**Kick-off memo: remote control astronaut robot**

Our consumer brand needs a remote control astronaut toy robot for children from six. It is the lead item of next year's space range. A contract toy moulder will build it, 100,000 a year. Moving sections in its tools cost extra, so keep them to a few parts. Its line is manual and quickly trained, so leads must not fit the wrong way.

**What it does**
- Glides both ways at 0.15 m/s or more on hard indoor floors and turns on the spot.
- Appears to walk: one foot gets at least 15 mm ahead of the other while the body stays upright.
- Obeys our existing 2.4 GHz handset and a hand moved before its chest. It speaks, and its eyes light.
- Head and arms are posed by the child and stay where they are put.

**Limits**
- Standing, arms down: 230 to 290 mm tall, at most 180 wide and 95 deep, to fill the shelf carton. At most 450 g.
- Stays up on an 8° tilt, however the arms are posed.
- Children swing it by its limbs: 30 N on head, fist or foot, in any direction, does no damage. It survives a fall from a 0.7 m table.
- Hair and lint must not stop it. A blocked wheel must not overheat anything.

**Power**
- Built-in rechargeable supply, 3.7 V, averaging 2.4 W, for 40 minutes of play.
- Charges from the customer's micro-USB B lead, in 90 minutes if possible.

**Rules and money**
- EN 71, EN 62115 and ASTM F963, plus radio approval. The battery must be out of reach without a tool.
- US$9 ex works, without handset and box. If a function needs another motor, show me first that it cannot be had without one.

# The design

## What the floor and the child ask

- **Speed:** 0.15 m/s on a 24 mm wheel is 119 rpm.
- **Traction:** at the 450 g limit, with all the weight on one foot's tyres and a friction of 1, the tyres slip at 4.4 N × 12 mm = 53 mN m.
- **Tilt:** I expect the centre of mass 110 mm above the floor. For 8° it must stay 110 × tan 8° = 15.5 mm inside the wheels.
- **Abuse:** 30 N on a sole, 131 mm below the hip, is 3,930 N mm.

## Walking without leg motors

| Option | At the brief's limits | Verdict |
|---|---|---|
| True steps | The weight must shift 31 mm sideways over each foot, which needs motors in hips and ankles | Too dear for US$9 |
| Wheels under fixed legs | Two motors, but the feet never part | No stride |
| Wheels, one pivot per hip | 7.5 mm each way leans a 131 mm leg 3.3° and lifts the toe wheels 2.6 mm | Foot stands on one axle |
| Wheels, parallelogram thighs | Two motors; the boots stay flat | Chosen |

Each boot drives itself. Together they glide, opposed they turn, and pulsed in turn they stride.

## Thighs that keep the body upright

Each thigh hangs on a hip shaft. A link 10 mm ahead of it hangs on a second shaft, and both end in the boot. From hip to knee is 47 mm and the swing is ±12°, so the feet get 2 × 47 × sin 12° = 19.5 mm apart.

Without a tie between the legs, both could swing the same way and the body would sway. A rocker in the pelvis therefore sends one thigh back as the other goes forward. A torsion spring at each knee works against the other through the rocker. The pair centres the legs and keeps nearly 5 N in each link with the legs level, and never less than half that, so the pivots' play does not let the body nod.

The narrow spacing has a price. The sole load puts 3,930 / 10 = 393 N on the link shaft, centred about 12 mm outside its block. On 4.5 mm wire (section modulus 8.95 mm³) that is about 530 MPa, and the hip shaft, which takes the opposite force, sees about as much. Soft wire yields near 400, so both shafts are hardened to 38 HRC, which yields near 1,000.

## A drive that fits between two wheels

The speed allows at most 9,000 / 119 = 75:1 from a common 130-size motor. I take 24:8, 26:10, 28:10 and 28:10, which is 61:1, 147 rpm and 0.185 m/s. A worm would save gears, but it wastes more of the cell, and it locks when a child pushes the robot.

The wheels' inner faces are 19 mm apart and the motor is 25 mm long, so it stands upright in the shin and drives a crown gear. Limited to 1 A it gives 2.9 mN m × 61 × 0.75 = 0.13 N m at the axle, well above slip. A tyre slips before its motor stalls. If a wheel jams, the controller stops the motor after a second, and a resettable fuse backs it.

Neighbouring gears alternate between acetal and nylon, which wear each other less than like on like. They run in a closed case that keeps lint out. The axle steps from Ø3 to Ø2.4, and to Ø2 at both ends, so the wheels' knurls pass the bearings untouched.

Two idlers run under each toe, 45.5 mm ahead of the axle. Heel skids, 0.8 mm off the floor, catch the robot if it rocks back.

## Joints posed by hand

Neck, shoulders and wrists are flanged pegs trapped between shell halves. The elbow turns on the cross bar of a link. In each joint a rubber ring of 1.5 mm cord (two in an elbow), squeezed to 1.2, holds the pose. An arm of about 25 g, centred 45 mm out, asks only 11 mN m of its shoulder. Detents would hold more firmly, but only in steps.

The elbow link's stem is 4.4 × 4.8. With 30 N at the fist, 67 mm from its first support, it sees about 140 MPa. ABS yields near 45, so the link is die-cast zinc, which yields near 220.

## Seeing a hand, and feeding it all

Two infrared emitters flank one receiver in the chest. This costs less than a camera and still tells left from right. Black tubes carry the emitters' light to the outside, so that only an echo reaches the receiver.

Forty minutes at 2.4 W and 3.7 V takes 0.43 Ah, so I use a 0.5 Ah pouch. The peak is 2.5 A: 2 × 1 A for the motors, 0.35 for the speaker and 0.15 for the logic. The cell is a 5 A type that may be charged at 0.5 A.

At 0.29 A a charge would take about two hours, so the charger is set to 0.45 A. Scaled, that gives 0.29 × 120 / 0.45 = 77 minutes, but a taper does not shorten with the current, and 13 are left for a longer one. The charger stays within the 0.5 A of a plain USB port.

Motor leads run through the pelvis's side, down the thigh and through the knee, with slack at the pivots. Head leads pass through the hollow neck, whose stops at ±30° keep them from being wound up.

## Materials and processes

| Pieces | Material | Process and what it asks |
|---|---|---|
| Shells, panels, belts, buttons, ears, eye mask, sensor shroud, cell cover, leg links, gear cases, drive wheels, pelvis block | ABS | Injection moulding; halves draw straight off a seam |
| Visor, sensor window | PC | Injection moulding in polished tools |
| Eye diffuser | PC film | Die cutting |
| Motor pinion, second and output gear, idlers | Acetal | Injection moulding |
| Crown and third gear | PA6 | Injection moulding |
| Tyres | TPE | Moulded undersize, stretched on |
| Rocker, elbow links | Zinc | Die casting, 3° draft |
| Axles, idler pins | C10C steel | Cold heading, nickel plated |
| Hip and link shafts | 23MnB4 steel | Cold heading, hardened, plated |
| Knee springs | 301 stainless | Wire coiling |
| Three boards | FR4 | Etched and reflowed |

ABS takes a fall better than cheaper polystyrene. Shell walls are mostly 1.6 to 1.7 mm. Only the pelvis block and the thigh panels need slides. Drives, but for their motors' plugs, links and elbow parts are the same left and right, which saves tools.

Motors, cell, speaker, socket, switches, connectors, rings, clips, gear pins and screws are bought. All 41 screws are 2.2 × 6.5; only the rocker's has a different head.

## Order of assembly and service

1. Close fists, forearms and upper arms in turn.
2. Lay pins, gears, axle and motor in the gear case, close it, and press on the wheels.
3. Close each boot round its drive, idlers and link. The drive with the small motor plug goes into the right boot. Hook the knee spring into the inner thigh, lay in the boot, and close the thigh.
4. Press the shafts into the pelvis block, fit the rocker, slide on and clip the legs, and snap on the panels.
5. Build the head, the back, and the front with its boards. Lay in hips, head and arms.
6. Plug in the leads, the cell last. Run the wheels to see that each drive is in its own boot, and close the torso with six screws.

Cell, charger, speaker and each of the two motors have a different plug series. With like plugs the motors could be swapped, and the robot would turn the wrong way. The right motor therefore has a 1 mm plug, which is rated 1 A and passes the thigh's window easily. The back's leads are 80 mm or longer, so it can stand 60 mm off while they are plugged in. The same six screws open the torso for service.

## Check against the brief

| Target | Verdict |
|---|---|
| Size | Met: 261 tall, about 155 wide, 81 deep |
| 450 g | Met by estimate: 390 g |
| 0.15 m/s both ways, turning | Speed met at rated motor speed: 0.185; turning, and speed on a low cell, to be tested |
| 15 mm stride, body upright | Stride met: 19.5 mm. The body does not pitch, but at full stride one foot hangs 2 × 3 × sin 12° = 1.2 mm lower, which can lean it about 1° sideways. That stays open: the knee has to move 3 mm forward, under the hip, or the buyer be asked to allow the lean |
| 8° tilt | To be tested; I expect about 9° with both arms back, where it settles on its skids |
| 30 N on head, fist, foot | Hip and link shafts (530 of 1,000 MPa) and elbow links (140 of 220) hold by calculation; the pelvis block's seats must be strengthened; the rest to be tested |
| Poses hold | To be tested |
| 40 minutes | 0.5 Ah / 0.65 A = 46 minutes at full capacity; to be tested on aged cells |
| 90-minute charge | Not shown: 0.5 Ah / 0.45 A = 67 minutes before any taper, which leaves 23 for it. Its length must be read from the cell's charge curve. The time, and whether the closed torso stays cool enough, are to be tested |
| Blocked wheel, lint | Limited to 1 A and one second; closed case; both to be tested |
| Handset, hand sensing, speech, eyes, fall, standards | To be tested; the cell lies behind screws |
| Leads cannot fit the wrong way | Not shown for one plug: as drawn, the left motor's 2-way PH can enter the middle of the sensors' 6-way PH header. If real parts do so too, the sensors' pair needs another series. Every other plug fits one socket. The line has two kinds of motor to keep apart, and a pair in the wrong boots shows only when the wheels are run, which must be done before the torso is closed |
| US$9 | Not costed; two motors, hand-posed arms, shared drive parts and few slides serve it. Parts and labour have to be priced before release |

**Weak spots**
- With the link only 10 mm from the hip, the pelvis block's ABS seats see about 37 MPa under the 30 N load, close to yield, and more at their edges. They must be made longer than 4 mm, or the block moulded in a stronger plastic.
- The third gear's pin reaches only about 1.1 mm into the case, under a 0.5 mm floor. Gear pins must therefore be bought to +0/−0.2 in length.
- Nearly all pivots run in plain moulded holes and will wear. An endurance run must settle which of them need bushes.

design.py (build123d, millimetres) builds the pieces and their assembly, and ends with product, the parts list, where each made piece names the folder of its shop programs. Part 1 of 3:

FILE: design.py
"""Astronaut toy robot, 260 high: a geared motor in each boot, parallelogram thighs, arms and head posed by hand.

Every shell is drawn as it lies in its mould: X across, Y up the robot, Z away from the seam.
"""

import math
from bisect import bisect
from functools import cache
from itertools import accumulate

from build123d import *


RIDE = 2  # heights are taken from the soles, which the wheels hold this far off the floor

# ---- Mouldings and screws
WALL = 1.7
RIB = 1.2
SKIN_DRAFT, DRAFT, CORE_DRAFT, NOTCH_DRAFT = 2.5, 1.5, 0.6, 3.5
SECTIONS = 22  # of each loft
GROOVE_W, GROOVE_DEPTH = 0.8, 0.45
TOP = 40  # clear above every half shell
FRONT, REAR = 0, 1
OUTER, INNER = 0, 1
SCREW_D, SCREW_L, SCREW_HEAD_D, SCREW_HEAD_H = 2.2, 6.5, 4.2, 1.8  # self-tapping 2.2 x 6.5
PILOT_D, CLEAR_D, BOSS_D, WELL_D, WELL_BOSS_D = 1.75, 2.5, 4.4, 4.8, 7.2
SPIGOT, SEAT, SOCKET_D = 1.2, 1.3, 4.7  # each boss enters its well, which locates the halves
PEG_D, PEG_HOLE_D = 2.5, 2.55  # the belts' pegs, the thighs' dowels and the springs' posts
BOARD_T, BOARD_CORNER_R = 1.2, 2
LEAD_IN = 0.5

# ---- Friction pivots of neck, shoulders, elbows and wrists
CORD = 1.5
BEARING_T, END_PLAY, RUN_PLAY = 3.0, 0.15, 0.3
LAND, FLANGE_T, FLANGE_LAP, GLAND = 1.3, 1.6, 1.8, 1.05
NECK_PEG_D, SHOULDER_PEG_D, ELBOW_PEG_D, WRIST_PEG_D = 16.4, 11.4, 5.2, 8.4
SHOULDER_LUG_R, SHOULDER_FLANGE_T, SHOULDER_STOP_W = 11, 2.2, 3.5
LUG_R, LUG_W = 8, 3.6

# ---- Head
HEAD_Z, HELMET_R, HELMET_WALL = 235, 24, 1.6
BEZEL_Z, VISOR_D, VISOR_APEX, VISOR_FLANGE_R, VISOR_FLANGE_T = 13, 36.2, 26, 19.1, 1.2
EAR_X, EAR_RING_R, EAR_D, EAR_CROWN = 22.9, 12, 18, 1.5
EAR_SEAT, FOIL_ANGLE, TIE_Z, TIE_W = 20.75, 108, 4, 2.5
NECK_Z, NECK_R, NECK_SWING = 213.2, 11.8, 30
HELMET_SCREW_R, HELMET_SCREW_ANGLES = 20.7, (45, 135)
WELL_LIP_Z, WELL_LIP_W = 3.6, 3.6  # each well's outer lip ends here in a blunt land
MASK_T, MASK_POST_Y, EYE_BOARD_Z, EYE_SCREW_X = 1.3, 13.5, 2.5, 14.5
EYE_BOARD = (35, 15)
EYE_X, EYE_PITCH, EYE_DOT_D = 7, (3.7, 2.8), 1.5
DIFFUSER_L, DIFFUSER_W, DIFFUSER_T, DIFFUSER_HOLE_D = 37, 10, 0.5, 4.8

# ---- Torso. Rows of the lofts: height, from, to, depth of the two halves, fullness
CHEST = [(y, -w, w, f, r, 3.2) for y, w, f, r in [
    (157.5, 30.5, 24.6, 19.8), (160, 32.3, 25.4, 20.5), (165, 33.4, 25.8, 21), (176, 33.6, 26.2, 21.4), (188, 33.2, 26.6, 21.5),
    (194, 32.6, 25.2, 21.5), (201, 31, 21.6, 20.5), (207, 28, 16.6, 16.6), (210, 25, 12, 12), (211.1, 21, 7, 7), (211.6, 15, 4, 4)]]
WAIST = [(y, -w, w, f, r, 3) for y, w, f, r in [
    (144.4, 26.2, 24.4, 19), (145.6, 27, 25.1, 19.7), (148.5, 26.8, 25, 19.6), (152, 25.7, 24.2, 19), (160, 25.6, 24.2, 19), (180, 25.6, 24.2, 19)]]
PELVIS = [(y, -w, w, f, r, 4) for y, w, f, r in [
    (115.6, 3.5, 7, 3), (116.4, 7, 11.5, 6.5), (118.6, 11, 16, 10.5), (124.6, 16.2, 21.4, 15), (130, 17, 23.2, 16.4), (141, 17, 23.6, 17.4),
    (145, 19, 23.5, 17.6), (152, 20, 22.8, 17.4)]]
WING = [(-27, -8, 2.5, 9, 9, 2.6), (-18, -13, 11.3, 18.6, 18.4, 2.6), (-10, -13.5, 16.8, 19.8, 18.8, 2.7), (-3.5, -13, 20, 17.2, 17, 2.7),
        (-1.2, -12.6, 19.8, 15.8, 15.8, 2.6), (0, -12, 18, 14.6, 14.6, 2.6)]
CHEST_ARCH = [(29.6, 154), (27.4, 161), (21.5, 172.6, 7), (0, 173.6)]
WAIST_RISE = 8  # the waist band climbs toward the front
SHOULDER, SHOULDER_DIP, SHOULDER_RANGE = (36.3, 195), 22, (-45, 120)
HOOD_DEPTH, HOOD_RIM, WING_BLEND_R = 2.5, 3, 10
PANEL_LINE_X, PANEL_LINE_TOP = 21.4, 208.4
WAIST_LINE = [(-24, 148.8), (0, 153.6), (24, 148.8)]
PELVIS_LINE = [(-16, 141.2), (-6, 141.2), (-3.4, 134.3), (3.4, 134.3), (6, 141.2), (16, 141.2)]
SENSOR_Z, SENSOR_PITCH, RECEIVER_D, EMITTER_D = 179.4, 10, 7.5, 6
MODE_Z, MODE_W, POWER_Z, POWER_D, BUCKLE_D = 189.2, 6.6, 161.3, 8, 11
BELT_TOP, BELT_FOOT, BELT_T, BELT_PEG = (165.7, 157), (157, 150.2), 1.5, (14, 159.5)  # at the buckle, at the side
TORSO_SCREWS = [(s * x, y, deep) for x, y, deep in [(18.5, 202.5, 15), (21.8, 150, 15), (6, 122.5, 15)] for s in (-1, 1)]
WINDOW_Z, WINDOW_T, SENSOR_BOARD_Z, SHROUD_H = 23.4, 1.2, 15.8, 6.2
EMITTER_BORE_D, RECEIVER_ROOM = 4, (8.8, 6.2)  # for a 3 mm lamp and a 5 x 4 receiver
SENSOR_BOARD, SENSOR_BOARD_Y = (30, 40), 175
SENSOR_SCREWS = [(-10.5, 190.5), (10.5, 168.5)]
SWITCH_W, SWITCH_H, SWITCH_TOP, SWITCH_TRAVEL = 6, 3.5, 4.3, 0.3  # tact switch 6 x 6 x 4.3
BUTTON_PLAY = 0.3  # ahead of each flange, so that no button presses its switch at rest
MAIN_BOARD, MAIN_BOARD_Y, MAIN_BOARD_Z = (45, 36), 178.5, 10
MAIN_SCREWS = [(s * 19.2, MAIN_BOARD_Y) for s in (-1, 1)]
SPEAKER_D, SPEAKER_T, SPEAKER_Y, SPEAKER_Z = 27, 4.5, 186, 16.8
CELL, CELL_Y, CELL_Z, CELL_PLAY = (32, 25, 7.5), 162.5, 12.7, 0.3  # pouch cell 752530 with its protection circuit
TAPE, TAPE_SQUEEZE, BED_PITCH = (30, 24, 1.5), 0.4, 5
COVER_SCREW_X, COVER_EAR_W, COVER_EAR_T, CELL_LEADS_Y = 20.1, 6.4, 2, 8
USB_Y, USB_Z, USB_SCREW_X = 139.5, 9.5, 7.5

# ---- Arms. The upper arm is drawn about the shoulder, the forearm about the elbow, the fist about the wrist
UPPER_ARM = [(y, a, b, d, d, 2.4) for y, a, b, d in [
    (-33, 3.6, 28.8, 12.6), (-32, 2.3, 29.6, 13.5), (-29, 0.9, 29.6, 14), (-25, -0.5, 27, 13.8), (-18.5, -1.6, 22.5, 13.2), (-11, -2.5, 18.3, 12.2),
    (-5, -2.9, 15.3, 11.2), (0, -1.6, 13.1, 10.2), (5, 0.5, 10.6, 8), (8, 2.3, 8, 4.8), (9, 3.6, 6.2, 2.4)]]
FOREARM = [(-34, -8.6, 13.6, 10.4, 11, 2.8), (-33, -10.5, 15.5, 12.2, 13, 2.8), (-29, -12.6, 17, 13.7, 15, 2.8), (-20, -14.2, 16.7, 14.3, 15.8, 2.7),
           (-12, -14.2, 14.2, 11, 14.8, 2.4), (-7.5, -13, 10.8, 7.5, 12.6, 2.1), (-4, -10.2, 9.7, 8.6, 9.9, 2), (0, -9.9, 9.9, 9.9, 9.9, 2),
           (4, -9, 9, 9, 9, 2), (7, -7, 7, 7, 7, 2), (8.6, -4.9, 4.9, 4.9, 4.9, 2), (9.2, -3.6, 3.6, 3.6, 3.6, 2)]
PALM = [(y, a, b, d, d, 3.2) for y, a, b, d in [(-19.8, -1.5, 4, 9.6), (-18, -3.4, 7, 11.8), (-12, -4.2, 9.4, 12.6), (-6, -6.2, 9.7, 12.6), (-2.5, -7, 8.8, 11), (-0.5, -6.3, 6.8, 7.5)]]
ELBOW, ELBOW_CANT, ELBOW_BENT, ELBOW_SWING, ELBOW_SOCKET_R, CUFF_RISE = (17.4, -33), 12, 10, 60, 10.5, 24
STEM_W, STEM_T, STEM_L, STEM_EYE_D, ELBOW_CHEEK_X = 4.4, 4.8, 18, 8, 2.4
TAIL_W, TAIL_L, STEM_STAYS, STEM_SHOULDER_D, STEM_PINCH, CLAMP_GAP = 3.4, 26, ((11, 12.8), (24.2, 25.6)), 6.4, 0.02, 0.2
CUFF_LINE, ARM_CREASE = [(-1, -27.4), (14, -24), (29, -27.4)], [(5, 3), (7.5, -23)]
FOREARM_LINE = [(-9, -14), (-5, -11.4), (9, -12.6)]
WRIST, WRIST_SWING = (4.3, -34), 90
WRIST_TURN = {1: 25, -1: 0}
FOREARM_SCREW, FIST_SCREW = (1, -19, 12), (3, -10.5, 9.5)
KNUCKLES, FINGER_D, FINGER_W, KNUCKLE_LINE_Y = [(2.2, -17.2), (-4.2, -18.6), (-10.2, -17), (-12.4, -13.6)], 7, 5.8, -13.4
THUMB_ROOT, THUMB_TIP, THUMB_ROOT_D, THUMB_D, THUMB_Z = (-1, -6.4), (-13.2, -6.4), 10.4, 5.8, (8, 14)
KNUCKLE_D, HAND_LINE = 4.6, [(5.8, -13), (5.7, -7.4), (4.2, -2.8)]
THUMB_NOTCH = [(-20, -12), (-6.1, -12), (-7.6, -2), (-20, -2)]  # the room under the thumb

# ---- Legs, drawn from the side: X points to the heel
LEG_X = 31
HIP, KNEE, LINK_AHEAD, STRIDE = (-4, 131), (-1, 84), 10, 12
THIGH = [(65, -25, 7, 16.6, 21.7, 2.4), (72, -25.6, 8.8, 16.2, 21.7, 2.4), (82, -26.2, 10, 14.7, 21.8, 2.4), (90, -25.8, 10.2, 14, 22.2, 2.5),
         (100, -27, 10.2, 13.8, 22.5, 2.6), (111, -27.4, 10.4, 13.4, 22, 2.7), (122, -25.6, 10.8, 11.7, 20, 3), (131, -22.4, 10.4, 9.2, 17.5, 3.3),
         (138, -17.8, 7.6, 6.2, 15, 3.3), (141.5, -13.4, 4, 3.8, 12.4, 3.2), (143.2, -8.5, -0.5, 2.6, 7, 3)]
HIP_FACE, HIP_STEP_Y = 13.4, 123
KNEE_R, KNEE_CAP, KNEE_LINE = 17, 42, 6  # the cap's underside climbs at that angle from the cheek
THIGH_EDGES = ([(134, 4.6), (126, 6.6), (116, 8.6), (106, 9.4), (96, 9.6), (87.8, 9.6)],  # of the front plate: height, distance from the seam
               [(137, 8), (131, 8.4), (126, 9), (120, 11.8), (113, 14.4), (105, 15.2), (96, 15.2), (88, 15.2)])
KNEE_DISC_D, KNEE_DISC_Z = 18, (17, 23.4)
TONGUE_Z, TONGUE_PLAY = (7.5, 11.5), 0.3
KNEE_HUB_D, KNEE_PLAY, SHAFT_D, SHAFT_PLAY, HIP_BOSS_D = 7.6, 0.2, 4.5, 0.1, 7.2
LEAD_WAY_R, LEAD_WAY_W, LEAD_WAY_SWING = 6.3, 5.1, 26  # the motor's plug passes through it
THIGH_SCREW, THIGH_DOWEL = (-1, 114, 17), (-20.4, 106)
PANEL = [(-15.5, 138.6, 4), (4, 138.6, 4), (4.5, 109.5, 6), (-12.5, 109.5, 6)]
PANEL_T, PANEL_PAD, PANEL_RIM = 1.2, 0.5, 2.4
PANEL_TABS = [((2.5, 128.5), 0, 2.4, 7.7), ((-11.2, 117), 180, 4.6, 10.6)]  # place, heading of the barb, height of catch and of root
TAB_W, TAB_T, TAB_BARB, TAB_PLAY, TAB_LEAD_IN, TAB_BACK = 5, 1, 0.55, 0.1, 20, 55  # the angles are from the way in
CLIP_Z, CLIP_D, CLIP_T, CLIP_SEAT_D, CLIP_GROOVE_D, CLIP_GROOVE_W, CLIP_WAY = 5, 7, 0.6, 4, 3.2, 0.65, 6  # E-clip DIN 6799 3.2
LINK_Z, LINK_T, LINK_W, SLEEVE_D, LINK_HUBS, GUIDE_Z = 3, 4, 6.4, 7, (4.8, 3.3), 5.3
LINK_SHAFT_L, LINK_PIN_D, LINK_PIN_L = 62, 3, 16  # the pin is ISO 2338
SPRING_WIRE, SPRING_R, SPRING_TURNS, SPRING_PITCH, SPRING_LEG, SPRING_PRELOAD = 1, 4.45, 2, 1.1, 13.5, 25
SPRING_Z, SPRING_ROOM, SPRING_PEG_D, SPRING_PEG_Z, POST_RIB_L = 14.2, 4.8, 3, 17.6, 4.5
ROCKER_BEHIND, ROCKER_ARM, ROCKER_T, ROCKER_BALL_D, ROCKER_NECK_D = 8.5, 18.5, 3, 4.4, 3.8
ROCKER_HUB_D, ROCKER_PIVOT_D, CAST_DRAFT = 10.4, 6.4, 3
BLOCK_W, BLOCK_H, BLOCK_SIDE, BLOCK_SCREWS = 24, 9, 4, [(-8, 139.5), (8, 139.5)]
SHIN = [(13, -22, 35.5, 27.7, 23, 2.9), (28, -22.6, 33, 26.5, 22.5, 2.9), (38, -22.8, 28.5, 25, 22, 2.8), (48, -22.2, 23.6, 22.7, 21.2, 2.8),
        (58, -21, 18, 18.7, 20, 2.8), (68, -19.3, 12.5, 14.6, 18, 2.8), (78, -17.6, 7.6, 12.4, 16, 2.8), (85, -17.4, 6.2, 11.8, 15.4, 2.8), (90, -16.4, 4, 11.6, 15, 2.8)]
FOOT = [(0.4, -33, 35, 24.6, 18.6, 3.6), (3.4, -37.2, 38, 26.3, 20.1, 3.6), (9, -39.8, 38.6, 26.5, 20.3, 3.6), (14, -39.4, 37.8, 26.2, 20.3, 3.7),
        (18.5, -38, 36.4, 25.5, 20, 3.7), (22, -34.4, 34.6, 24.6, 19.7, 3.7), (25.5, -27, 32.6, 23.4, 19.2, 3.6), (28, -20.4, 30.6, 22.4, 18.8, 3.4), (38, -16, 24, 19.5, 17, 3)]
CUFF_EDGE = [(-27, 36.5), (-19, 32), (-6, 15.5, 14), (14, 14.5, 14), (24, 25), (40, 30)]
SOLE = [(0, -34, 35.6, 25.2, 19.2, 3.6), (3.4, -38.4, 39.2, 27.5, 21.3, 3.6), (9, -41.2, 39.8, 27.7, 21.5, 3.6), (13, -41.2, 39.8, 27.7, 21.5, 3.6)]
SOLE_EDGE = [(-46, 10.8), (-27, 4, 40), (26, 4, 40), (44, 6)]
BAND_EDGE = [(-46, 20.6), (-16, 11.8, 50), (18, 12.4, 50), (44, 15.6)]
BAND_PROUD, BAND_LINE_X = 0.5, -30
ANKLE, ANKLE_D, ANKLE_RING_D, ANKLE_Z = (4, 30), 25, 20, (29.3, 25.3)
INSTEP, INSTEP_Z = [(-22.4, 25.5), (-22, 32.4, 1.5), (-16, 34), (-16, 25.5)], (11, 12)
SHIN_LINE_Y, SHIN_EDGES = 38, ([(66, 11), (57, 14.2), (48, 17.2), (38.4, 19.5)], [(65, 15.6), (57, 17.2), (48, 18.6), (38.4, 19)])
HEEL_SKID, HEEL_SKID_Z = [(30.6, 1), (31.2, -1.2, 0.6), (34.6, -1.2, 0.6), (35.2, 1)], 5  # catches the robot if it rocks back
BOOT_SCREWS = [(-34, 10, 13), (-17.4, 46.4, 10), (24.5, 31, 11)]

# ---- Foot drive, module 0.5, 61:1
MODULE, SHIFT, BACKLASH, PRESSURE = 0.5, 0.3, 0.1, 20
MOTOR_TEETH, CROWN_TEETH, PINION_TEETH, SECOND_TEETH, THIRD_TEETH, OUTPUT_TEETH = 8, 24, 10, 26, 28, 28
GEAR_W, OUTPUT_W, GEAR_GAP, PINION_LAP = 2, 3.4, 0.4, 0.2
PIN_D, PIN_L, PIN_BORE_D, PRESS_BORE_D = 2, 16, 2.12, 1.97  # the gears' pins are ISO 2338, with their length held to +0/-0.2
PIN_END_PLAY, PIN_FLOOR = 0.05, 0.5  # at each end of a pin; what the case keeps over the third gear's
WHEEL_D, RIM_D, WHEEL_W, WHEEL_Z, TYRE_STRETCH = 24, 19, 4.5, 9.5, 0.8
IDLER_D, IDLER_W, IDLER_Z, IDLER_PIN_L = 11, 4, 5.5, 30
TYRE_ROOM, IDLER_ROOM = 1.1, 0.5  # round each wheel in the boot; a tyre grows as it is stretched on
AXLE, IDLER = (19, WHEEL_D / 2 - RIDE), (-26.5, IDLER_D / 2 - RIDE)
THIRD = (AXLE[0] - MODULE * (PINION_TEETH + OUTPUT_TEETH) / 2, AXLE[1])
SECOND = (THIRD[0] - MODULE * (PINION_TEETH + THIRD_TEETH) / 2, AXLE[1])
CROWN = (SECOND[0], AXLE[1] + MODULE * (PINION_TEETH + SECOND_TEETH) / 2)
MOTOR_D, MOTOR_FLATS, MOTOR_L, MOTOR_SHAFT_L, MOTOR_PINION_L = 20, 15, 25, 9.5, 4  # 130-size can
MOTOR_Y = CROWN[1] + 14
CASE_ROOM, CASE_WALL, CASE_R = 7.6, 1.4, 8
CASE_SCREWS, CASE_PEGS, CASE_PEG_D = [(-12.2, 25.4), (12, 22.2)], [(-5, 24, 20, 16.5), (4, 48, 20.5, 19)], 3
CROWN_RING, CROWN_T = (5.7, 6.6), 1.2
AXLE_L, AXLE_WIRE_D, GEAR_SEAT_D, AXLE_PLAY = 28, 3, 2.4, 0.08
PIN_CHAMFER, SHAFT_CHAMFER, STEP_ANGLE = 0.3, 0.8, 30

SERIES = {"PH": (2, 1.95, (-2.8, 1.7), 6, 8), "XH": (2.5, 2.45, (-3.4, 2.35), 7, 9.8),  # pitch, body past the end pins, body across, height, height with the plug
          "ZH": (1.5, 1.5, (-2.2, 1.3), 4.5, 5.6), "PicoBlade": (1.25, 1.5, (-1.15, 2.05), 4.2, 5.7),
          "SH": (1, 1.5, (-1.45, 1.45), 4.25, 5.1)}
SOCKETS = {"left motor": (-5, -14, "PH", ["LEFT_1", "LEFT_2"]), "charger": (-15, -14, "ZH", ["VBUS", "GND"]),  # place, series, nets from pin 1 on
           "cell": (-17.6, 7.2, "XH", ["VBAT", "GND"]), "speaker": (15, -14, "PicoBlade", ["SPK_N", "SPK_P"]), "right motor": (5, -14, "SH", ["RIGHT_1", "RIGHT_2"]),
           "sensors": (-8, 14, "PH", ["LOOK", "GND", "ECHO", "KEYS", "EMIT_L", "EMIT_R"]), "head": (5, 14, "PH", ["EYES", "GND", "TOUCH"])}
EYE_LEADS, SENSOR_LEADS, LEAD_PITCH = (0, -5.4), (0, -2.4), 3.6  # solder holes of the two small boards


# ================================================================ Forms that the pieces share

def tan(degrees):
    return math.tan(math.radians(degrees))


def polar(r, degrees, about=(0, 0)):
    return about[0] + r * math.cos(math.radians(degrees)), about[1] + r * math.sin(math.radians(degrees))


def blend(rows, steps=12):
    """Many rows on curves that pass through the given ones and never overshoot them."""
    runs = [math.hypot(b[0] - a[0], max(abs(v - u) for u, v in zip(a[1:4], b[1:4]))) for a, b in zip(rows, rows[1:])]
    rates = [[(v - u) / h for u, v in zip(a, b)] for a, b, h in zip(rows, rows[1:], runs)]
    slopes = [rates[0], *([2 * p * q / (p + q) if p * q > 0 else 0 for p, q in zip(a, b)] for a, b in zip(rates, rates[1:])), rates[-1]]
    return [[(1 + 2 * t) * (1 - t) ** 2 * a + t * (1 - t) ** 2 * h * p + t * t * (3 - 2 * t) * b + t * t * (t - 1) * h * q
             for a, b, p, q in zip(rows[k], rows[k + 1], slopes[k], slopes[k + 1])]
            for k, h in enumerate(runs) for t in (i / steps for i in range(steps))] + [list(rows[-1])]


def read(table, keys, key):
    """The row of a table at that key."""
    k = min(max(bisect(keys, key), 1), len(keys) - 1)
    t = min(max((key - keys[k - 1]) / (keys[k] - keys[k - 1]), 0), 1)
    return [a + (b - a) * t for a, b in zip(table[k - 1], table[k])]


def sunk(table, inset):
    """The rows of the surface that lies inset below the skin, or above it if that is negative."""
    heights, pick, out = [r[0] for r in table], min if inset > 0 else max, []
    for y in heights:
        y += inset * (1 - 2 * (y - heights[0]) / (heights[-1] - heights[0]))
        near = [(read(table, heights, y + dy), dx) for dx, dy in (polar(inset, a) for a in range(-90, 91, 10))]
        out.append([y, -pick(-r[1] - d for r, d in near), pick(r[2] - d for r, d in near), pick(r[3] - d for r, d in near), read(table, heights, y)[4]])
    return out


def section(y, x0, x1, depth, fullness, rise, past=0.5):
    """One row as a closed outline: a drafted arch that starts just past the seam. Fullness: 2 is an ellipse, 4 nearly square."""
    middle, half, high, handle = (x0 + x1) / 2, (x1 - x0) / 2, depth + past, (8 * 2 ** (-1 / fullness) - 4) / 3
    flank = half - tan(SKIN_DRAFT) * handle * high
    side = [(half, 0), (flank, handle * high), (handle * flank, high)]
    poles = [Vector(middle + x, y + rise * (z - past), z - past) for x, z in [*side, *((-x, z) for x, z in side[::-1])]]
    return Wire([Edge.make_bspline(poles, [0, 0, 0, 0, 1, 1, 2, 2, 2, 2], 3), Edge.make_line(poles[-1], poles[0])])


def body(rows, half, inset=0.0, arch=0):
    """One half of a sculpted link, lofted along Y; with inset, the room inside it. arch: the angle at which its lower end climbs away from the seam."""
    table = blend([(*r[:3], r[3 + half], r[5]) for r in rows])
    table = sunk(table, inset) if inset else table
    run = [0, *accumulate(math.dist(a[:4], b[:4]) for a, b in zip(table, table[1:]))]
    even = [read(table, run, run[-1] * k / SECTIONS) for k in range(SECTIONS + 1)]
    flares = [math.sin(math.atan2(b[2] - b[1] - a[2] + a[1], 2 * (b[0] - a[0]))) for a, b in zip(even, even[2:])]
    solid = Solid.make_loft([section(*row, tan(DRAFT) * flare) for row, flare in zip(even, [1, *flares, -1])])
    solid = solid.split(Plane.XY.offset(-0.2 if inset > 0 else 0), Keep.TOP)
    return solid.split(Plane((0, table[0][0] + 0.1, 0), z_dir=(0, 1, -tan(arch))), Keep.TOP) if arch else solid


def outline(corners):
    """A flat face through corners (x, y) or (x, y, radius)."""
    with BuildSketch() as sketch:
        Polygon(*[c[:2] for c in corners], align=None)
        for x, y, radius in (c for c in corners if len(c) > 2):
            fillet(sketch.vertices().sort_by_distance((x, y, 0))[0], radius)
    return sketch.face()


def slot(a, b, d):
    with BuildSketch() as sketch:
        with Locations(((a[0] + b[0]) / 2, (a[1] + b[1]) / 2)):
            SlotCenterToCenter(math.dist(a, b), d, rotation=math.degrees(math.atan2(b[1] - a[1], b[0] - a[0])))
    return sketch.face()


def box(x0, x1, y0, y1, radius=0):
    return outline([(x, y, radius) if radius else (x, y) for x, y in ((x0, y0), (x1, y0), (x1, y1), (x0, y1))])


def grown(face, by):
    return Face(face.outer_wire().offset_2d(by, kind=Kind.INTERSECTION)) if by else face


def drafted(face, z0, z1, angle=CORE_DRAFT):
    """The face at z0, drawn to z1: it narrows on the way, or widens if the angle is negative."""
    way = (0, 0, math.copysign(1, z1 - z0))
    with BuildPart() as prism:
        extrude(Pos(0, 0, z0) * face, abs(z1 - z0), dir=way)
        if angle:
            draft([f for f in prism.faces() if abs(f.normal_at().Z) < 0.5], Plane((0, 0, z0), z_dir=way), angle)
    return prism.solid()


def post(at, d, z0, z1, angle=-CORE_DRAFT):
    """A round boss or hole, d across at z0: it widens toward z1, or narrows if the angle is positive."""
    plane, length = Plane((at[0], at[1], z0), x_dir=(0.6, 0.8, 0), z_dir=(0, 0, z1 - z0)), abs(z1 - z0)
    return Solid.make_cone(d / 2, d / 2 - length * tan(angle), length, plane) if angle else Solid.make_cylinder(d / 2, length, plane)


def hole(at, d, z0, z1):
    """A cored hole, d across at its far end z1 and a little wider at z0."""
    return post(at, d, z1, z0)


def rib(x0, x1, y0, y1, z0, z1=TOP):
    """A rib that hangs from the wall down to z0."""
    return drafted(box(x0, x1, y0, y1), z0, z1, -CORE_DRAFT)


def turned(profile, axis=Axis.Z):
    """A profile (radius, along) revolved about Z; or about Y, over the half above the seam."""
    with BuildPart() as round_part:
        if axis == Axis.Z:
            revolve(Plane.XZ * outline(profile), Axis.Z)
        else:
            revolve(outline(profile), Axis((0, 0, 0), (0, -1, 0)), 180)
    return round_part.solid()


def engraving(faces, below):
    """Cutters for panel lines: what the faces cover, down to the surface below."""
    return [s for f in faces for s in (drafted(f, 0, TOP, 0) - below).solids()]


def plate_edge(skin, line):
    """The cutter for a line on a steep flank that looks toward -X: a ledge, and behind it a wall that runs out along the draw."""
    feet = [(min(p.X for p, _ in skin.find_intersection_points(Axis((0, y, z), (1, 0, 0)))) + GROOVE_DEPTH + 0.1, y, z) for y, z in line]
    return Solid.make_loft([Wire.make_polygon([(x, y, z), (x + 5 * tan(SKIN_DRAFT), y, z + 5), (x - 3, y, z + 5), (x - 3, y, z)]) for x, y, z in feet])


def stroke(points, width=GROOVE_W):
    """A thin face along a line of points."""
    with BuildSketch() as sketch:
        for a, b in zip(points, points[1:]):
            add(slot(a, b, width))
    return sketch.face()


def bow(points, width=GROOVE_W):
    """A thin face along the arc through three points."""
    with BuildSketch() as sketch:
        with BuildLine():
            curve = ThreePointArc(*points)
        SlotArc(curve, width)
    return sketch.face()


def lead_in(at, d, z, way):
    """The chamfer on the mouth of a hole, which lies at z and looks along way."""
    return post(at, d - 0.2, z - way * (LEAD_IN + 0.1), z + way * 0.1, -45)


def boss(at, drop=0.0, d=BOSS_D):
    """A boss that a screw cuts its thread in. Its tip enters the well of the other half, which ends drop past the seam."""
    return post(at, d, -drop - SPIGOT, TOP)


def boss_tip(at, drop=0.0, d=BOSS_D):
    return boss(at, drop, d).split(Plane.XY, Keep.BOTTOM)


def pilot(at, z0, z1):
    lead_in = [(0, z0 - 1), (PILOT_D / 2 + 0.3, z0 - 1), (PILOT_D / 2 + 0.3, z0), (PILOT_D / 2, z0 + 0.4), (PILOT_D / 2 - (z1 - z0 - 0.4) * tan(CORE_DRAFT), z1), (0, z1)]
    return Pos(at[0], at[1]) * turned(lead_in)


def well_boss(at, drop=0.0, d=WELL_BOSS_D):
    return post(at, d, drop if drop else -1, TOP)


def well(at, drop=0.0, socket=SOCKET_D):
    """The socket for the other half's boss, the screw's hole, and the well for its head."""
    floor, seat = drop + SPIGOT, drop + SPIGOT + SEAT
    return Pos(at[0], at[1]) * turned([(0, drop - 0.1), (socket / 2 + 0.15, drop - 0.1), (socket / 2, floor), (CLEAR_D / 2, floor), (CLEAR_D / 2, seat),
                                       (WELL_D / 2, seat), (WELL_D / 2 + (TOP - seat) * tan(CORE_DRAFT), TOP), (0, TOP)])


def peg(d, collar, root, flange=None, flange_t=FLANGE_T):
    """Half of a friction pivot along +Y, from the near face of its bearing wall: collar, land, groove for the rubber ring, and flange."""
    r, cone = d / 2, tan(2)
    flange, back = flange or r + FLANGE_LAP, BEARING_T + END_PLAY
    return turned([(0, -root), (collar, -root), (collar, -END_PLAY - collar * cone), (r, -END_PLAY - r * cone), (r, LAND - 0.2), (r - GLAND, LAND - 0.1),
                   (r - GLAND, back + (r - GLAND) * cone), (flange, back + flange * cone), (flange, back + flange_t + 0.2), (0, back + flange_t + 0.2 + flange * cone)], Axis.Y)


def bore(d, y0, y1):
    """A hole along Y whose axis lies in the seam."""
    return Solid.make_cylinder(d / 2, y1 - y0, Plane((0, y0, 0), x_dir=(0, 0, -1), z_dir=(0, 1, 0)))


def mirrored(part, about):
    with BuildPart() as other:
        add(part.mirror(about))
    return other.part


# ================================================================ Head

HELMET_SCREWS = [polar(HELMET_SCREW_R, a) for a in HELMET_SCREW_ANGLES]
NECK_PIVOT = Pos(0, NECK_Z - HEAD_Z) * Rot(0, 0, 180)
MASK_Z = BEZEL_Z - HELMET_WALL - VISOR_FLANGE_T
EYE_HOLES = [(s * EYE_SCREW_X, 0) for s in (-1, 1)]


def helmet_body(inset=0.0):
    """The ball with its two ear rings."""
    radius, ring, flat = HELMET_R - inset, EAR_RING_R - inset, EAR_X - inset
    with BuildPart() as ball:
        with BuildSketch():
            Circle(radius)
            add(box(flat - 2, 30, -30, 30), mode=Mode.SUBTRACT)
            add(outline([(15, 0), (15, ring + 1.6), (flat - 0.5, ring), (flat + 0.2, 0)]))
            add(box(0, 30, 0, 30), mode=Mode.INTERSECT)
            mirror(about=Plane.YZ)
        revolve(axis=Axis.X, revolution_arc=180)
    return ball.part


def helmet_half(half):
    floor = NECK_Z - HEAD_Z + END_PLAY
    ears = [Rot(0, 0, a) for a in (90, -90)]
    with BuildPart() as room:
        add(helmet_body(HELMET_WALL))
        add(rib(-20, 20, floor - 5, floor + HELMET_WALL + 0.4, -1), mode=Mode.SUBTRACT)
        if half == FRONT:
            split(bisect_by=Plane.XY.offset(BEZEL_Z - HELMET_WALL), keep=Keep.BOTTOM)
            add([boss(at) for at in HELMET_SCREWS], mode=Mode.SUBTRACT)
        else:
            add([well_boss(at) for at in HELMET_SCREWS], mode=Mode.SUBTRACT)
            add([post((0, s * MASK_POST_Y), 3, -1, TOP) for s in (-1, 1)], mode=Mode.SUBTRACT)  # these hold the mask on the visor
            back = EAR_SEAT - VISOR_FLANGE_T - 0.2
            add([ear * rib(-3, 3, back - RIB, back, -1) for ear in ears], mode=Mode.SUBTRACT)  # these back the ears
    with BuildPart() as shell:
        add(helmet_body())
        add(Pos(0, floor) * turned([(0, -5), (20, -5), (20, 20 * tan(2) + 0.05), (0, 0.05)], Axis.Y), mode=Mode.SUBTRACT)
        if half == FRONT:
            split(bisect_by=Plane.XY.offset(BEZEL_Z), keep=Keep.BOTTOM)
            fillet(shell.edges().group_by(Axis.Z)[-1], 1.5)
        add(NECK_PIVOT * peg(NECK_PEG_D, NECK_PEG_D / 2 + 0.6, 1.5))
        if half == REAR:  # the neck's stop
            add(NECK_PIVOT * turned([(0, 4), (NECK_PEG_D / 2 - 0.6, 4), (NECK_PEG_D / 2 - 0.7, 7.8), (0, 8.2)], Axis.Y))
        add(room.part, mode=Mode.SUBTRACT)
        add(NECK_PIVOT * bore(NECK_PEG_D - 5.4, -4, 10), mode=Mode.SUBTRACT)
        add([ear * bore(EAR_D + 0.2, EAR_SEAT - 1, 30) for ear in ears], mode=Mode.SUBTRACT)
        if half == FRONT:
            add(post((0, 0), VISOR_D + 0.2, BEZEL_Z - HELMET_WALL - 0.1, TOP, -DRAFT), mode=Mode.SUBTRACT)
            add([boss_tip(at) for at in HELMET_SCREWS])
            add([pilot(at, -SPIGOT, 6.5) for at in HELMET_SCREWS], mode=Mode.SUBTRACT)
        else:
            add([well(at) for at in HELMET_SCREWS], mode=Mode.SUBTRACT)
            lip = drafted(box(HELMET_SCREW_R, HELMET_R + 1, -WELL_LIP_W / 2, WELL_LIP_W / 2), WELL_LIP_Z, BEZEL_Z, -CORE_DRAFT)
            add([Rot(0, 0, a) * lip for a in HELMET_SCREW_ANGLES], mode=Mode.SUBTRACT)
    return shell.part


def make_helmet_front():
    return helmet_half(FRONT)


def make_helmet_rear():
    return mirrored(helmet_half(REAR), Plane.XY)


def dome(radius, foot, rim, apex, flange, flange_t, wall):
    """A domed cap with a short skirt and a flange behind it."""
    with BuildPart() as cap:
        with BuildSketch(Plane.XZ):
            with BuildLine():
                Polyline((radius - 0.05, rim), (radius, foot), (flange - 0.05, foot), (flange, foot - flange_t), (radius - wall, foot - flange_t), (radius - wall - 0.1, rim - wall * 0.7))
                TangentArc((0, apex), (radius - 0.05, rim), tangent=(1, 0))
                TangentArc((0, apex - wall), (radius - wall - 0.1, rim - wall * 0.7), tangent=(1, 0))
                Line((0, apex), (0, apex - wall))
            make_face()
        revolve(axis=Axis.Z)
    return cap.part


def boss_notches():
    return [post(at, BOSS_D + 0.7, 0, BEZEL_Z, 0) for at in HELMET_SCREWS]


def make_visor():
    with BuildPart() as visor:
        add(dome(VISOR_D / 2, BEZEL_Z - HELMET_WALL, BEZEL_Z + 0.2, VISOR_APEX, VISOR_FLANGE_R, VISOR_FLANGE_T, 1.5))
        add(boss_notches(), mode=Mode.SUBTRACT)
    return visor.part


def make_ear_disc():
    with BuildPart() as ear:
        add(dome(EAR_D / 2, 0, EAR_X - EAR_SEAT - 0.1, EAR_X - EAR_SEAT + EAR_CROWN, EAR_D / 2 + 1.1, VISOR_FLANGE_T, 1.3))
    return ear.part


def make_eye_mask():
    """A black disc behind the visor with two fields of 3 x 3 dots; it carries the eye board."""
    back = MASK_Z - MASK_T
    with BuildPart() as mask:
        add(post((0, 0), 2 * VISOR_FLANGE_R, MASK_Z, back, DRAFT))
        add(boss_notches(), mode=Mode.SUBTRACT)
        with Locations((-EYE_X, 0, MASK_Z), (EYE_X, 0, MASK_Z)):
            with GridLocations(*EYE_PITCH, 3, 3):
                Hole(EYE_DOT_D / 2, MASK_T)
        add([post(at, BOSS_D, EYE_BOARD_Z, back) for at in EYE_HOLES])
        add([post((0, s * MASK_POST_Y), 2.6, 0, back) for s in (-1, 1)])
        add([pilot(at, EYE_BOARD_Z, back + 0.2) for at in EYE_HOLES], mode=Mode.SUBTRACT)
    return mask.part


def make_eye_diffuser():
    """Opal film on the back of the mask: the lamps light it evenly, so that every dot shows from any side."""
    with BuildPart() as film:
        with BuildSketch():
            SlotOverall(DIFFUSER_L, DIFFUSER_W)
            with Locations(*EYE_HOLES):
                Circle(DIFFUSER_HOLE_D / 2, mode=Mode.SUBTRACT)
        extrude(amount=DIFFUSER_T)
    return film.part


def make_touch_foil():
    """Copper tape stuck under the crown."""
    inside = HELMET_R - HELMET_WALL
    with BuildPart() as foil:
        with BuildSketch(Plane.XZ):
            Circle(inside - 0.02)
            Circle(inside - 0.17, mode=Mode.SUBTRACT)
            Polygon((0, 0), polar(30, 75), (0, 30), align=None, mode=Mode.INTERSECT)
        revolve(axis=Axis.Z)
    return foil.part


# ================================================================ Torso

def shoulder_frame(side):
    """Y runs out along the shoulder's axis from the rim of the wing."""
    return Pos(side * SHOULDER[0], SHOULDER[1]) * Rot(0, 0, -side * (90 + SHOULDER_DIP))


def wings(half, inset=0.0):
    left = shoulder_frame(1) * body([(y, -b, -a, *rest) for y, a, b, *rest in WING], half, inset)
    return [left, left.mirror(Plane.YZ)]


@cache
def chest(half, inset=0.0):
    arch = [*CHEST_ARCH[:-1], *((-c[0], *c[1:]) for c in CHEST_ARCH[-2::-1])]
    with BuildPart() as trunk:
        add(body(CHEST, half, inset))
        add(wings(half, inset))
        if not inset:  # on the outside the wings flow out of the chest
            fillet([e for e in trunk.edges(Select.NEW) if e.center().Z > 1], WING_BLEND_R)
        add(drafted(grown(outline(arch), inset), -1, TOP, -DRAFT), mode=Mode.SUBTRACT)
    return trunk.part


@cache
def waist(half, inset=0.0):
    return body(WAIST, half, inset, arch=WAIST_RISE if half == FRONT else 0)


@cache
def pelvis(half, inset=0.0):
    return body(PELVIS, half, inset)


def torso_body(half, inset=0.0):
    with BuildPart() as torso:
        add(chest(half, inset))
        add(waist(half, inset))
        add(pelvis(half, inset))
        r, top = NECK_R - inset * 0.85, NECK_Z - (BEARING_T if inset else 0)
        add(turned([(0, 204), (r + 0.3, 204), (r, top - 0.4), (0, top)] if inset else [(0, 204), (r + 0.3, 204), (r, top - 0.4, 0.6), (0, top)], Axis.Y))
    return torso.part


def hood(half, side):
    """The recess under a wing, in which the top of the arm turns."""
    y, a, b, depth, _, n = WING[-2]
    a, b = (a + 1, b - HOOD_RIM - 2) if side < 0 else (-b + HOOD_RIM + 2, -a - 1)
    rows = [(t, a - flare, b + flare, depth - HOOD_RIM + flare, depth - HOOD_RIM + flare, 2.3) for t, flare in ((-HOOD_DEPTH, -0.3), (0, 0), (5, 0.5))]
    return shoulder_frame(side) * body(rows, half)


def hip_window(half):
    """Notches in the pelvis's sides for the two shafts, which they back under abuse, the motor leads and the rocker."""
    r, sway = SHAFT_D / 2, ROCKER_NECK_D / 2 + 1.9
    shafts, leads = (HIP[1] - r - 0.05, HIP[1] + r + 0.05, -HIP[0] + LINK_AHEAD + r + 0.3), (HIP[1] + 5, HIP[1] + 7.8, -HIP[0] + 3)
    rocker = (HIP[1] - sway, HIP[1] + sway, HIP[0] + ROCKER_BEHIND + ROCKER_NECK_D / 2 + 0.6)
    return [drafted(box(s * 12.9, s * 22, y0, y1), reach, -1, -NOTCH_DRAFT) for y0, y1, reach in ([shafts, leads] if half == FRONT else [rocker]) for s in (-1, 1)]


def belt_pegs():
    return [(s * BELT_PEG[0], BELT_PEG[1]) for s in (-1, 1)]


def torso_shell(half, inside):
    """Skin less room, with the bearings of neck and shoulders. inside: the half's own bosses and ribs."""
    with BuildPart() as room:
        add(torso_body(half, WALL))
        add([shoulder_frame(s) * drafted(box(s * 14, -s * 24, -HOOD_DEPTH - BEARING_T, 8), -0.5, TOP, -CORE_DRAFT) for s in (-1, 1)], mode=Mode.SUBTRACT)
        add(inside, mode=Mode.SUBTRACT)
    with BuildPart() as shell:
        add(torso_body(half))
        add([hood(half, side) for side in (-1, 1)], mode=Mode.SUBTRACT)
        add(room.part, mode=Mode.SUBTRACT)
        add([shoulder_frame(s) * bore(SHOULDER_PEG_D + RUN_PLAY, -7, 0) for s in (-1, 1)], mode=Mode.SUBTRACT)
        add(bore(NECK_PEG_D + RUN_PLAY, NECK_Z - BEARING_T - 1, NECK_Z + 1), mode=Mode.SUBTRACT)
        add(hip_window(half), mode=Mode.SUBTRACT)
        add([post(at, PEG_HOLE_D, 12, TOP, 0) for at in belt_pegs()], mode=Mode.SUBTRACT)
    return shell.part


def sensor_windows():
    return [((-SENSOR_PITCH, SENSOR_Z), EMITTER_D), ((0, SENSOR_Z), RECEIVER_D), ((SENSOR_PITCH, SENSOR_Z), EMITTER_D)]


BLOCK_Z = -HIP[0] - ROCKER_BEHIND + ROCKER_T / 2 + 0.4  # the back of the pelvis block's web
BUTTON_Z = SENSOR_BOARD_Z + SWITCH_TOP  # the buttons stand on their switches
BUTTON_FLANGE = 1.9
SENSOR_FACE = CHEST[3][3] - 0.3  # where the window and the emitters' tubes end
BED_Z, COVER_Z = CELL_Z + TAPE[2] - TAPE_SQUEEZE, CELL_Z - CELL[2]
COVER_SCREWS = [(s * COVER_SCREW_X, CELL_Y) for s in (-1, 1)]


def panel_lines(foot):
    return [box(s * PANEL_LINE_X - GROOVE_W / 2, s * PANEL_LINE_X + GROOVE_W / 2, foot, PANEL_LINE_TOP) for s in (-1, 1)]


def make_torso_front():
    mounts = [*((at, SENSOR_BOARD_Z, 22.6) for at in SENSOR_SCREWS), *((at, MAIN_BOARD_Z, 21.5) for at in MAIN_SCREWS), *((at, BLOCK_Z + WALL, 14) for at in BLOCK_SCREWS)]
    stop_x, button_stop = NECK_PEG_D / 2 - 1.5, BUTTON_Z + BUTTON_FLANGE + BUTTON_PLAY
    inside = [
        *(boss(at) for at in TORSO_SCREWS),
        *(post(at, BOSS_D, z, TOP) for at, z, _ in mounts),
        *(post((-x, y), 2.6, SENSOR_BOARD_Z, TOP) for x, y in SENSOR_SCREWS),  # the sensor board's other two rests
        *(post((x, y + t * 14), 2.6, MAIN_BOARD_Z, TOP) for x, y in MAIN_SCREWS for t in (-1, 1)),  # these back the main board under its plugs
        drafted(slot((-SENSOR_PITCH, SENSOR_Z), (SENSOR_PITCH, SENSOR_Z), RECEIVER_D + 2.6), WINDOW_Z, TOP, -CORE_DRAFT),
        rib(-MODE_W / 2 - 1.3, MODE_W / 2 + 1.3, MODE_Z - MODE_W / 2 - 1.3, MODE_Z + MODE_W / 2 + 1.3, button_stop),
        post((0, POWER_Z), POWER_D + 2.8, button_stop, TOP),
        rib(-stop_x, stop_x, NECK_Z - 7.8, NECK_Z - 5.8, stop_x * tan(NECK_SWING)),  # its corners are the neck's stops
        *(rib(x - 0.7, x + 0.7, HIP[1] + BLOCK_H / 2 + 0.1, y, 0.5) for x, y in BLOCK_SCREWS),  # with the next two, a cradle for the pelvis block
        *(rib(x - 0.7, x + 0.7, y, HIP[1] - BLOCK_H / 2 - 0.1, 0.5) for x, y, _ in TORSO_SCREWS[-2:]),
    ]
    with BuildPart() as shell:
        add(torso_shell(FRONT, inside))
        add([boss_tip(at) for at in TORSO_SCREWS])
        add([post(at, BOSS_D, z, TOP).split(Plane.XY, Keep.BOTTOM) for at, z, _ in mounts if z < 0])  # the pelvis block seats past the seam
        add([pilot(at, -SPIGOT, at[2]) for at in TORSO_SCREWS] + [pilot(at, z, end) for at, z, end in mounts], mode=Mode.SUBTRACT)
        add(drafted(slot((-SENSOR_PITCH, SENSOR_Z), (SENSOR_PITCH, SENSOR_Z), RECEIVER_D + 2.3), WINDOW_Z, WINDOW_Z - 3, -CORE_DRAFT), mode=Mode.SUBTRACT)
        add([post(at, d + 0.2, WINDOW_Z - 0.5, TOP, -1) for at, d in sensor_windows()], mode=Mode.SUBTRACT)
        add(drafted(box(-MODE_W / 2 - 0.2, MODE_W / 2 + 0.2, MODE_Z - MODE_W / 2 - 0.2, MODE_Z + MODE_W / 2 + 0.2, 1.2), BUTTON_Z, 30, -CORE_DRAFT), mode=Mode.SUBTRACT)
        add(post((0, POWER_Z), POWER_D + 0.4, BUTTON_Z, TOP), mode=Mode.SUBTRACT)
        add(engraving(panel_lines(BELT_TOP[1]), torso_body(FRONT, GROOVE_DEPTH)) + engraving([bow(WAIST_LINE)], body(WAIST, FRONT, GROOVE_DEPTH)), mode=Mode.SUBTRACT)
        add(engraving([stroke([(x * 0.9, y) if abs(x) > 10 else (x, y) for x, y in PELVIS_LINE]), box(-GROOVE_W / 2, GROOVE_W / 2, 120, 132.5)], pelvis(FRONT, GROOVE_DEPTH)), mode=Mode.SUBTRACT)
    return shell.part


def shoulder_stop(side):
    """A block behind the bearing wall: its upright face ends the arm's swing forward, its slanted one the swing back."""
    x, y = SHOULDER_LUG_R * math.sin(math.radians(SHOULDER_RANGE[1] - 90)), -HOOD_DEPTH - BEARING_T - SHOULDER_FLANGE_T - 0.3
    block = rib(side * x, side * (x + SHOULDER_STOP_W), y, y + 3.5, x + 1)
    return shoulder_frame(side) * block.split(Plane((0, 0, 0), z_dir=(-side, 0, tan(-SHOULDER_RANGE[0]))), Keep.TOP)


def make_torso_rear():
    """The back, with the speaker's seat and slots, the cell's bed and the charging port."""
    ear_z = COVER_Z - RIB + COVER_EAR_T
    usb_screws = [(s * USB_SCREW_X, USB_Y) for s in (-1, 1)]
    ring = post((0, SPEAKER_Y), SPEAKER_D + 0.5 + 2 * RIB, SPEAKER_Z - 3, TOP) - hole((0, SPEAKER_Y), SPEAKER_D + 0.3, 0, SPEAKER_Z) - hole((0, SPEAKER_Y), SPEAKER_D - 2.6, 0, TOP + 1)
    inside = [
        *(well_boss(at) for at in TORSO_SCREWS),
        ring,
        *(shoulder_stop(s) for s in (-1, 1)),
        *(rib(k * BED_PITCH - RIB / 2, k * BED_PITCH + RIB / 2, CELL_Y - TAPE[1] / 2, CELL_Y + 7, BED_Z) for k in range(-2, 3)),
        *(post(at, BOSS_D, ear_z, TOP) for at in COVER_SCREWS),
        *(post(at, BOSS_D, USB_Z, TOP) for at in usb_screws),
    ]
    with BuildPart() as shell:
        add(torso_shell(REAR, inside))
        add([well(at) for at in TORSO_SCREWS] + [pilot(at, USB_Z, USB_Z + 6.3) for at in usb_screws] + [pilot(at, ear_z, ear_z + 5.6) for at in COVER_SCREWS], mode=Mode.SUBTRACT)
        slots = [slot((-half, SPEAKER_Y + y), (half, SPEAKER_Y + y), 1.4) for y, half in ((-8, 6), (-4, 9), (0, 10), (4, 9), (8, 6))]
        add([drafted(s, 17, 24, -1) for s in slots], mode=Mode.SUBTRACT)
        add(drafted(box(-4.2, 4.2, USB_Y - 1.8, USB_Y + 1.8, 0.8), 14, 20, -1), mode=Mode.SUBTRACT)  # for a micro-USB B socket
    return mirrored(shell.part, Plane.XY)


def make_cell_cover():
    """A tray screwed over the cell: it walls the pouch in and presses it on its foam. It fits either way round."""
    x, y, rim = CELL[0] / 2 + CELL_PLAY, CELL[1] / 2 + CELL_PLAY, BED_Z - COVER_Z - 0.3
    wall, ears = RIB + 0.1, [(s * COVER_SCREW_X, 0) for s in (-1, 1)]
    with BuildPart() as cover:
        add(drafted(box(-x - wall, x + wall, -y - wall, y + wall, 1.6), -RIB, rim))
        add(drafted(slot(*ears, COVER_EAR_W) & box(-COVER_SCREW_X - 2.4, COVER_SCREW_X + 2.4, -y, y), -RIB, COVER_EAR_T - RIB, DRAFT))
        add(drafted(box(-x, x, -y, y, 0.4), 0, rim + 1, -CORE_DRAFT), mode=Mode.SUBTRACT)
        add([Rot(0, 0, a) * drafted(box(-x - 2, 1 - x, CELL_LEADS_Y - 2, CELL_LEADS_Y + 2), 2.2, rim + 1, -NOTCH_DRAFT) for a in (0, 180)], mode=Mode.SUBTRACT)
        add([post(at, CLEAR_D, -RIB - 1, COVER_EAR_T) for at in ears], mode=Mode.SUBTRACT)
    return cover.part

def belt_half(half):
    side = WAIST[-1][2] + BELT_T
    with BuildSketch() as band:
        with BuildLine():
            ThreePointArc((-side - 1, BELT_TOP[1] - 0.6), (0, BELT_TOP[0]), (side + 1, BELT_TOP[1] - 0.6))
            ThreePointArc((-side - 1, BELT_FOOT[1] - 0.5), (0, BELT_FOOT[0]), (side + 1, BELT_FOOT[1] - 0.5))
            for s in (-1, 1):
                Line((s * (side + 1), BELT_TOP[1] - 0.6), (s * (side + 1), BELT_FOOT[1] - 0.5))
        make_face()
    depth = WAIST[-1][3 + half]
    rows = [(y, -side, side, depth + BELT_T, depth + BELT_T, 3) for y in (145, 160, 175)]
    with BuildPart() as belt:
        add(body(rows, half))
        add(drafted(band.face(), -1, 30, 1), mode=Mode.INTERSECT)
        if half == FRONT:
            add(engraving(panel_lines(BELT_FOOT[1]), body(rows, half, GROOVE_DEPTH - 0.2)), mode=Mode.SUBTRACT)
            add(Pos(0, POWER_Z) * turned([(0, depth - 1), (BUCKLE_D / 2 + 0.1, depth - 1), (BUCKLE_D / 2, depth + 2.4, 0.6), (0, depth + 2.4)]))
        add(body(WAIST, half, -0.12), mode=Mode.SUBTRACT)
        add([post(at, PEG_D, depth - 4, depth - 0.6, 0) for at in belt_pegs()])
        if half == FRONT:
            add(post((0, POWER_Z), POWER_D + 0.5, BUTTON_Z, TOP), mode=Mode.SUBTRACT)
    return belt.part


def make_belt_front():
    return belt_half(FRONT)


def make_belt_rear():
    return mirrored(belt_half(REAR), Plane.XY)


def button(cap, flange, top):
    """A hollow key with a flange behind the wall and a stem that stands on the switch."""
    with BuildPart() as key:
        add(drafted(cap, BUTTON_FLANGE, top, 1))
        fillet(key.edges().group_by(Axis.Z)[-1], 0.6)
        add(drafted(flange, BUTTON_FLANGE - 1, BUTTON_FLANGE, DRAFT))
        add(drafted(grown(cap, -1.1), 0, top - 1.3, 1), mode=Mode.SUBTRACT)
        add(post((0, 0), 1.8, 0, top - 1.2))
    return key.part


def make_power_button():
    return button(Face(Wire.make_circle(POWER_D / 2)), Face(Wire.make_circle(POWER_D / 2 + 1.2)), 7.2)


def make_mode_button():
    r = MODE_W / 2
    return button(box(-r, r, -r, r, 1.3), box(-r - 1, r + 1, -r - 1, r + 1, 1.3), 7.2)


def make_sensor_window():
    """The infrared pane over the receiver."""
    face = SENSOR_FACE - WINDOW_Z
    with BuildPart() as pane:
        add([post((0, 0), RECEIVER_D + 2, -WINDOW_T, 0, DRAFT), post((0, 0), RECEIVER_D, 0, face, 1)])
        add(post((0, 0), RECEIVER_D - 2.3, -WINDOW_T, face - WINDOW_T, 1), mode=Mode.SUBTRACT)
    return pane.part


def make_sensor_shroud():
    """Each emitter has a black tube from the board to the outside of the chest, and the receiver a chamber behind its pane, so that only an echo reaches it."""
    emitters, plate, mouth = [(s * SENSOR_PITCH, 0) for s in (-1, 1)], SHROUD_H - RIB, SENSOR_FACE - SENSOR_BOARD_Z
    x, y = (size / 2 for size in RECEIVER_ROOM)
    with BuildPart() as shroud:
        add(drafted(slot(*emitters, RECEIVER_D + 2), SHROUD_H, plate, 1))
        add([post(at, EMITTER_D + 0.5, plate, 0, 1) for at in emitters] + [post(at, EMITTER_D, SHROUD_H, mouth, CORE_DRAFT) for at in emitters])
        add(drafted(box(-x - RIB, x + RIB, -y - RIB, y + RIB, 1.6), plate, 0))
        add([post(at, EMITTER_BORE_D, mouth, 0) for at in emitters] + [post((0, 0), RECEIVER_D - 2.3, SHROUD_H, 0)], mode=Mode.SUBTRACT)
        add(drafted(box(-x, x, -y, y, 0.5), plate, 0, -CORE_DRAFT), mode=Mode.SUBTRACT)
    return shroud.part


# ================================================================ Arms (the left one; the right is its mirror image)

ARM_PIVOT = Rot(0, 0, 90 - SHOULDER_DIP) * Pos(0, HOOD_DEPTH)
ELBOW_FRAME = Pos(*ELBOW) * Rot(0, 0, ELBOW_CANT)
ARM_SCREW = polar(STEM_L, 90 + ELBOW_CANT, ELBOW)
ARM_DROP = STEM_T / 2 - STEM_PINCH
ALONG_X = Rot(0, 0, -90)


@cache
def upper_arm_half(half):
    """Its screw clamps the eye of the elbow link, and with it the stem and the tail in the tapered seats of two stays."""
    arch = CUFF_RISE if half == FRONT else 0
    with BuildPart() as room:
        add(body(UPPER_ARM, half, WALL, arch))
        add([ELBOW_FRAME * rib(-20, 20, y0, y1, -1) for y0, y1 in STEM_STAYS], mode=Mode.SUBTRACT)
        add(ELBOW_FRAME * rib(-RIB / 2, RIB / 2, STEM_STAYS[0][0] + 1, STEM_L - 2, ARM_DROP), mode=Mode.SUBTRACT)
        add(post(ARM_SCREW, STEM_SHOULDER_D, ARM_DROP, TOP) if half == FRONT else well_boss(ARM_SCREW, ARM_DROP), mode=Mode.SUBTRACT)
    with BuildPart() as shell:
        add(body(UPPER_ARM, half, arch=arch))
        if half == FRONT:
            add(engraving([bow(CUFF_LINE), stroke(ARM_CREASE)], body(UPPER_ARM, half, GROOVE_DEPTH)), mode=Mode.SUBTRACT)
        add(ARM_PIVOT * peg(SHOULDER_PEG_D, 6.8, 5, SHOULDER_LUG_R if half == FRONT else None, SHOULDER_FLANGE_T))  # the wider half of the flange meets the stop
        add(room.part, mode=Mode.SUBTRACT)
        add(ARM_PIVOT * bore(4.6, -6, 8), mode=Mode.SUBTRACT)
        add(ELBOW_FRAME * Solid.make_sphere(ELBOW_SOCKET_R), mode=Mode.SUBTRACT)
        for w, (y0, y1) in zip((STEM_W, TAIL_W), STEM_STAYS):
            floor = w / 2 - STEM_PINCH - ARM_DROP * tan(CAST_DRAFT)
            add(ELBOW_FRAME * drafted(box(-floor, floor, y0 - 0.5, y1 + 0.5), ARM_DROP, -1, -CAST_DRAFT), mode=Mode.SUBTRACT)
        if half == FRONT:
            tip = -ARM_DROP - SPIGOT + CLAMP_GAP
            add(post(ARM_SCREW, BOSS_D, tip, ARM_DROP + 1))
            add(pilot(ARM_SCREW, tip, 9.5), mode=Mode.SUBTRACT)
        else:
            add(well(ARM_SCREW, ARM_DROP), mode=Mode.SUBTRACT)
    return shell.part


def make_elbow_link():
    """A die-cast tee: its eye is clamped on the upper arm's screw boss, and the forearm turns on its cross bar."""
    r, land, end = ELBOW_PEG_D / 2, ELBOW_CHEEK_X + 1, ELBOW_CHEEK_X + BEARING_T + 0.2
    bar = [(0, 0), (r, 0), (r, land), (r - GLAND, land + 0.1), (r - GLAND, end), (r - 0.4, end + 0.1), (r - 0.4, end + 0.9), (0, end + 1)]
    with BuildPart() as link:
        with BuildSketch() as stem:
            add([box(-STEM_W / 2, STEM_W / 2, 0, STEM_L), box(-TAIL_W / 2, TAIL_W / 2, STEM_L, TAIL_L)])
            with Locations((0, STEM_L)):
                Circle(STEM_EYE_D / 2)
        add(drafted(stem.face(), 0, STEM_T / 2, CAST_DRAFT))
        add([Rot(0, 0, a) * turned(bar, Axis.Y) for a in (90, -90)])
        add(post((0, STEM_L), SOCKET_D - 0.1, 0, STEM_T, -CAST_DRAFT), mode=Mode.SUBTRACT)
        add(post((0, 0), 2, 0.7, r + 1, -5), mode=Mode.SUBTRACT)  # cores the hub
        mirror(about=Plane.XY)
    return link.part
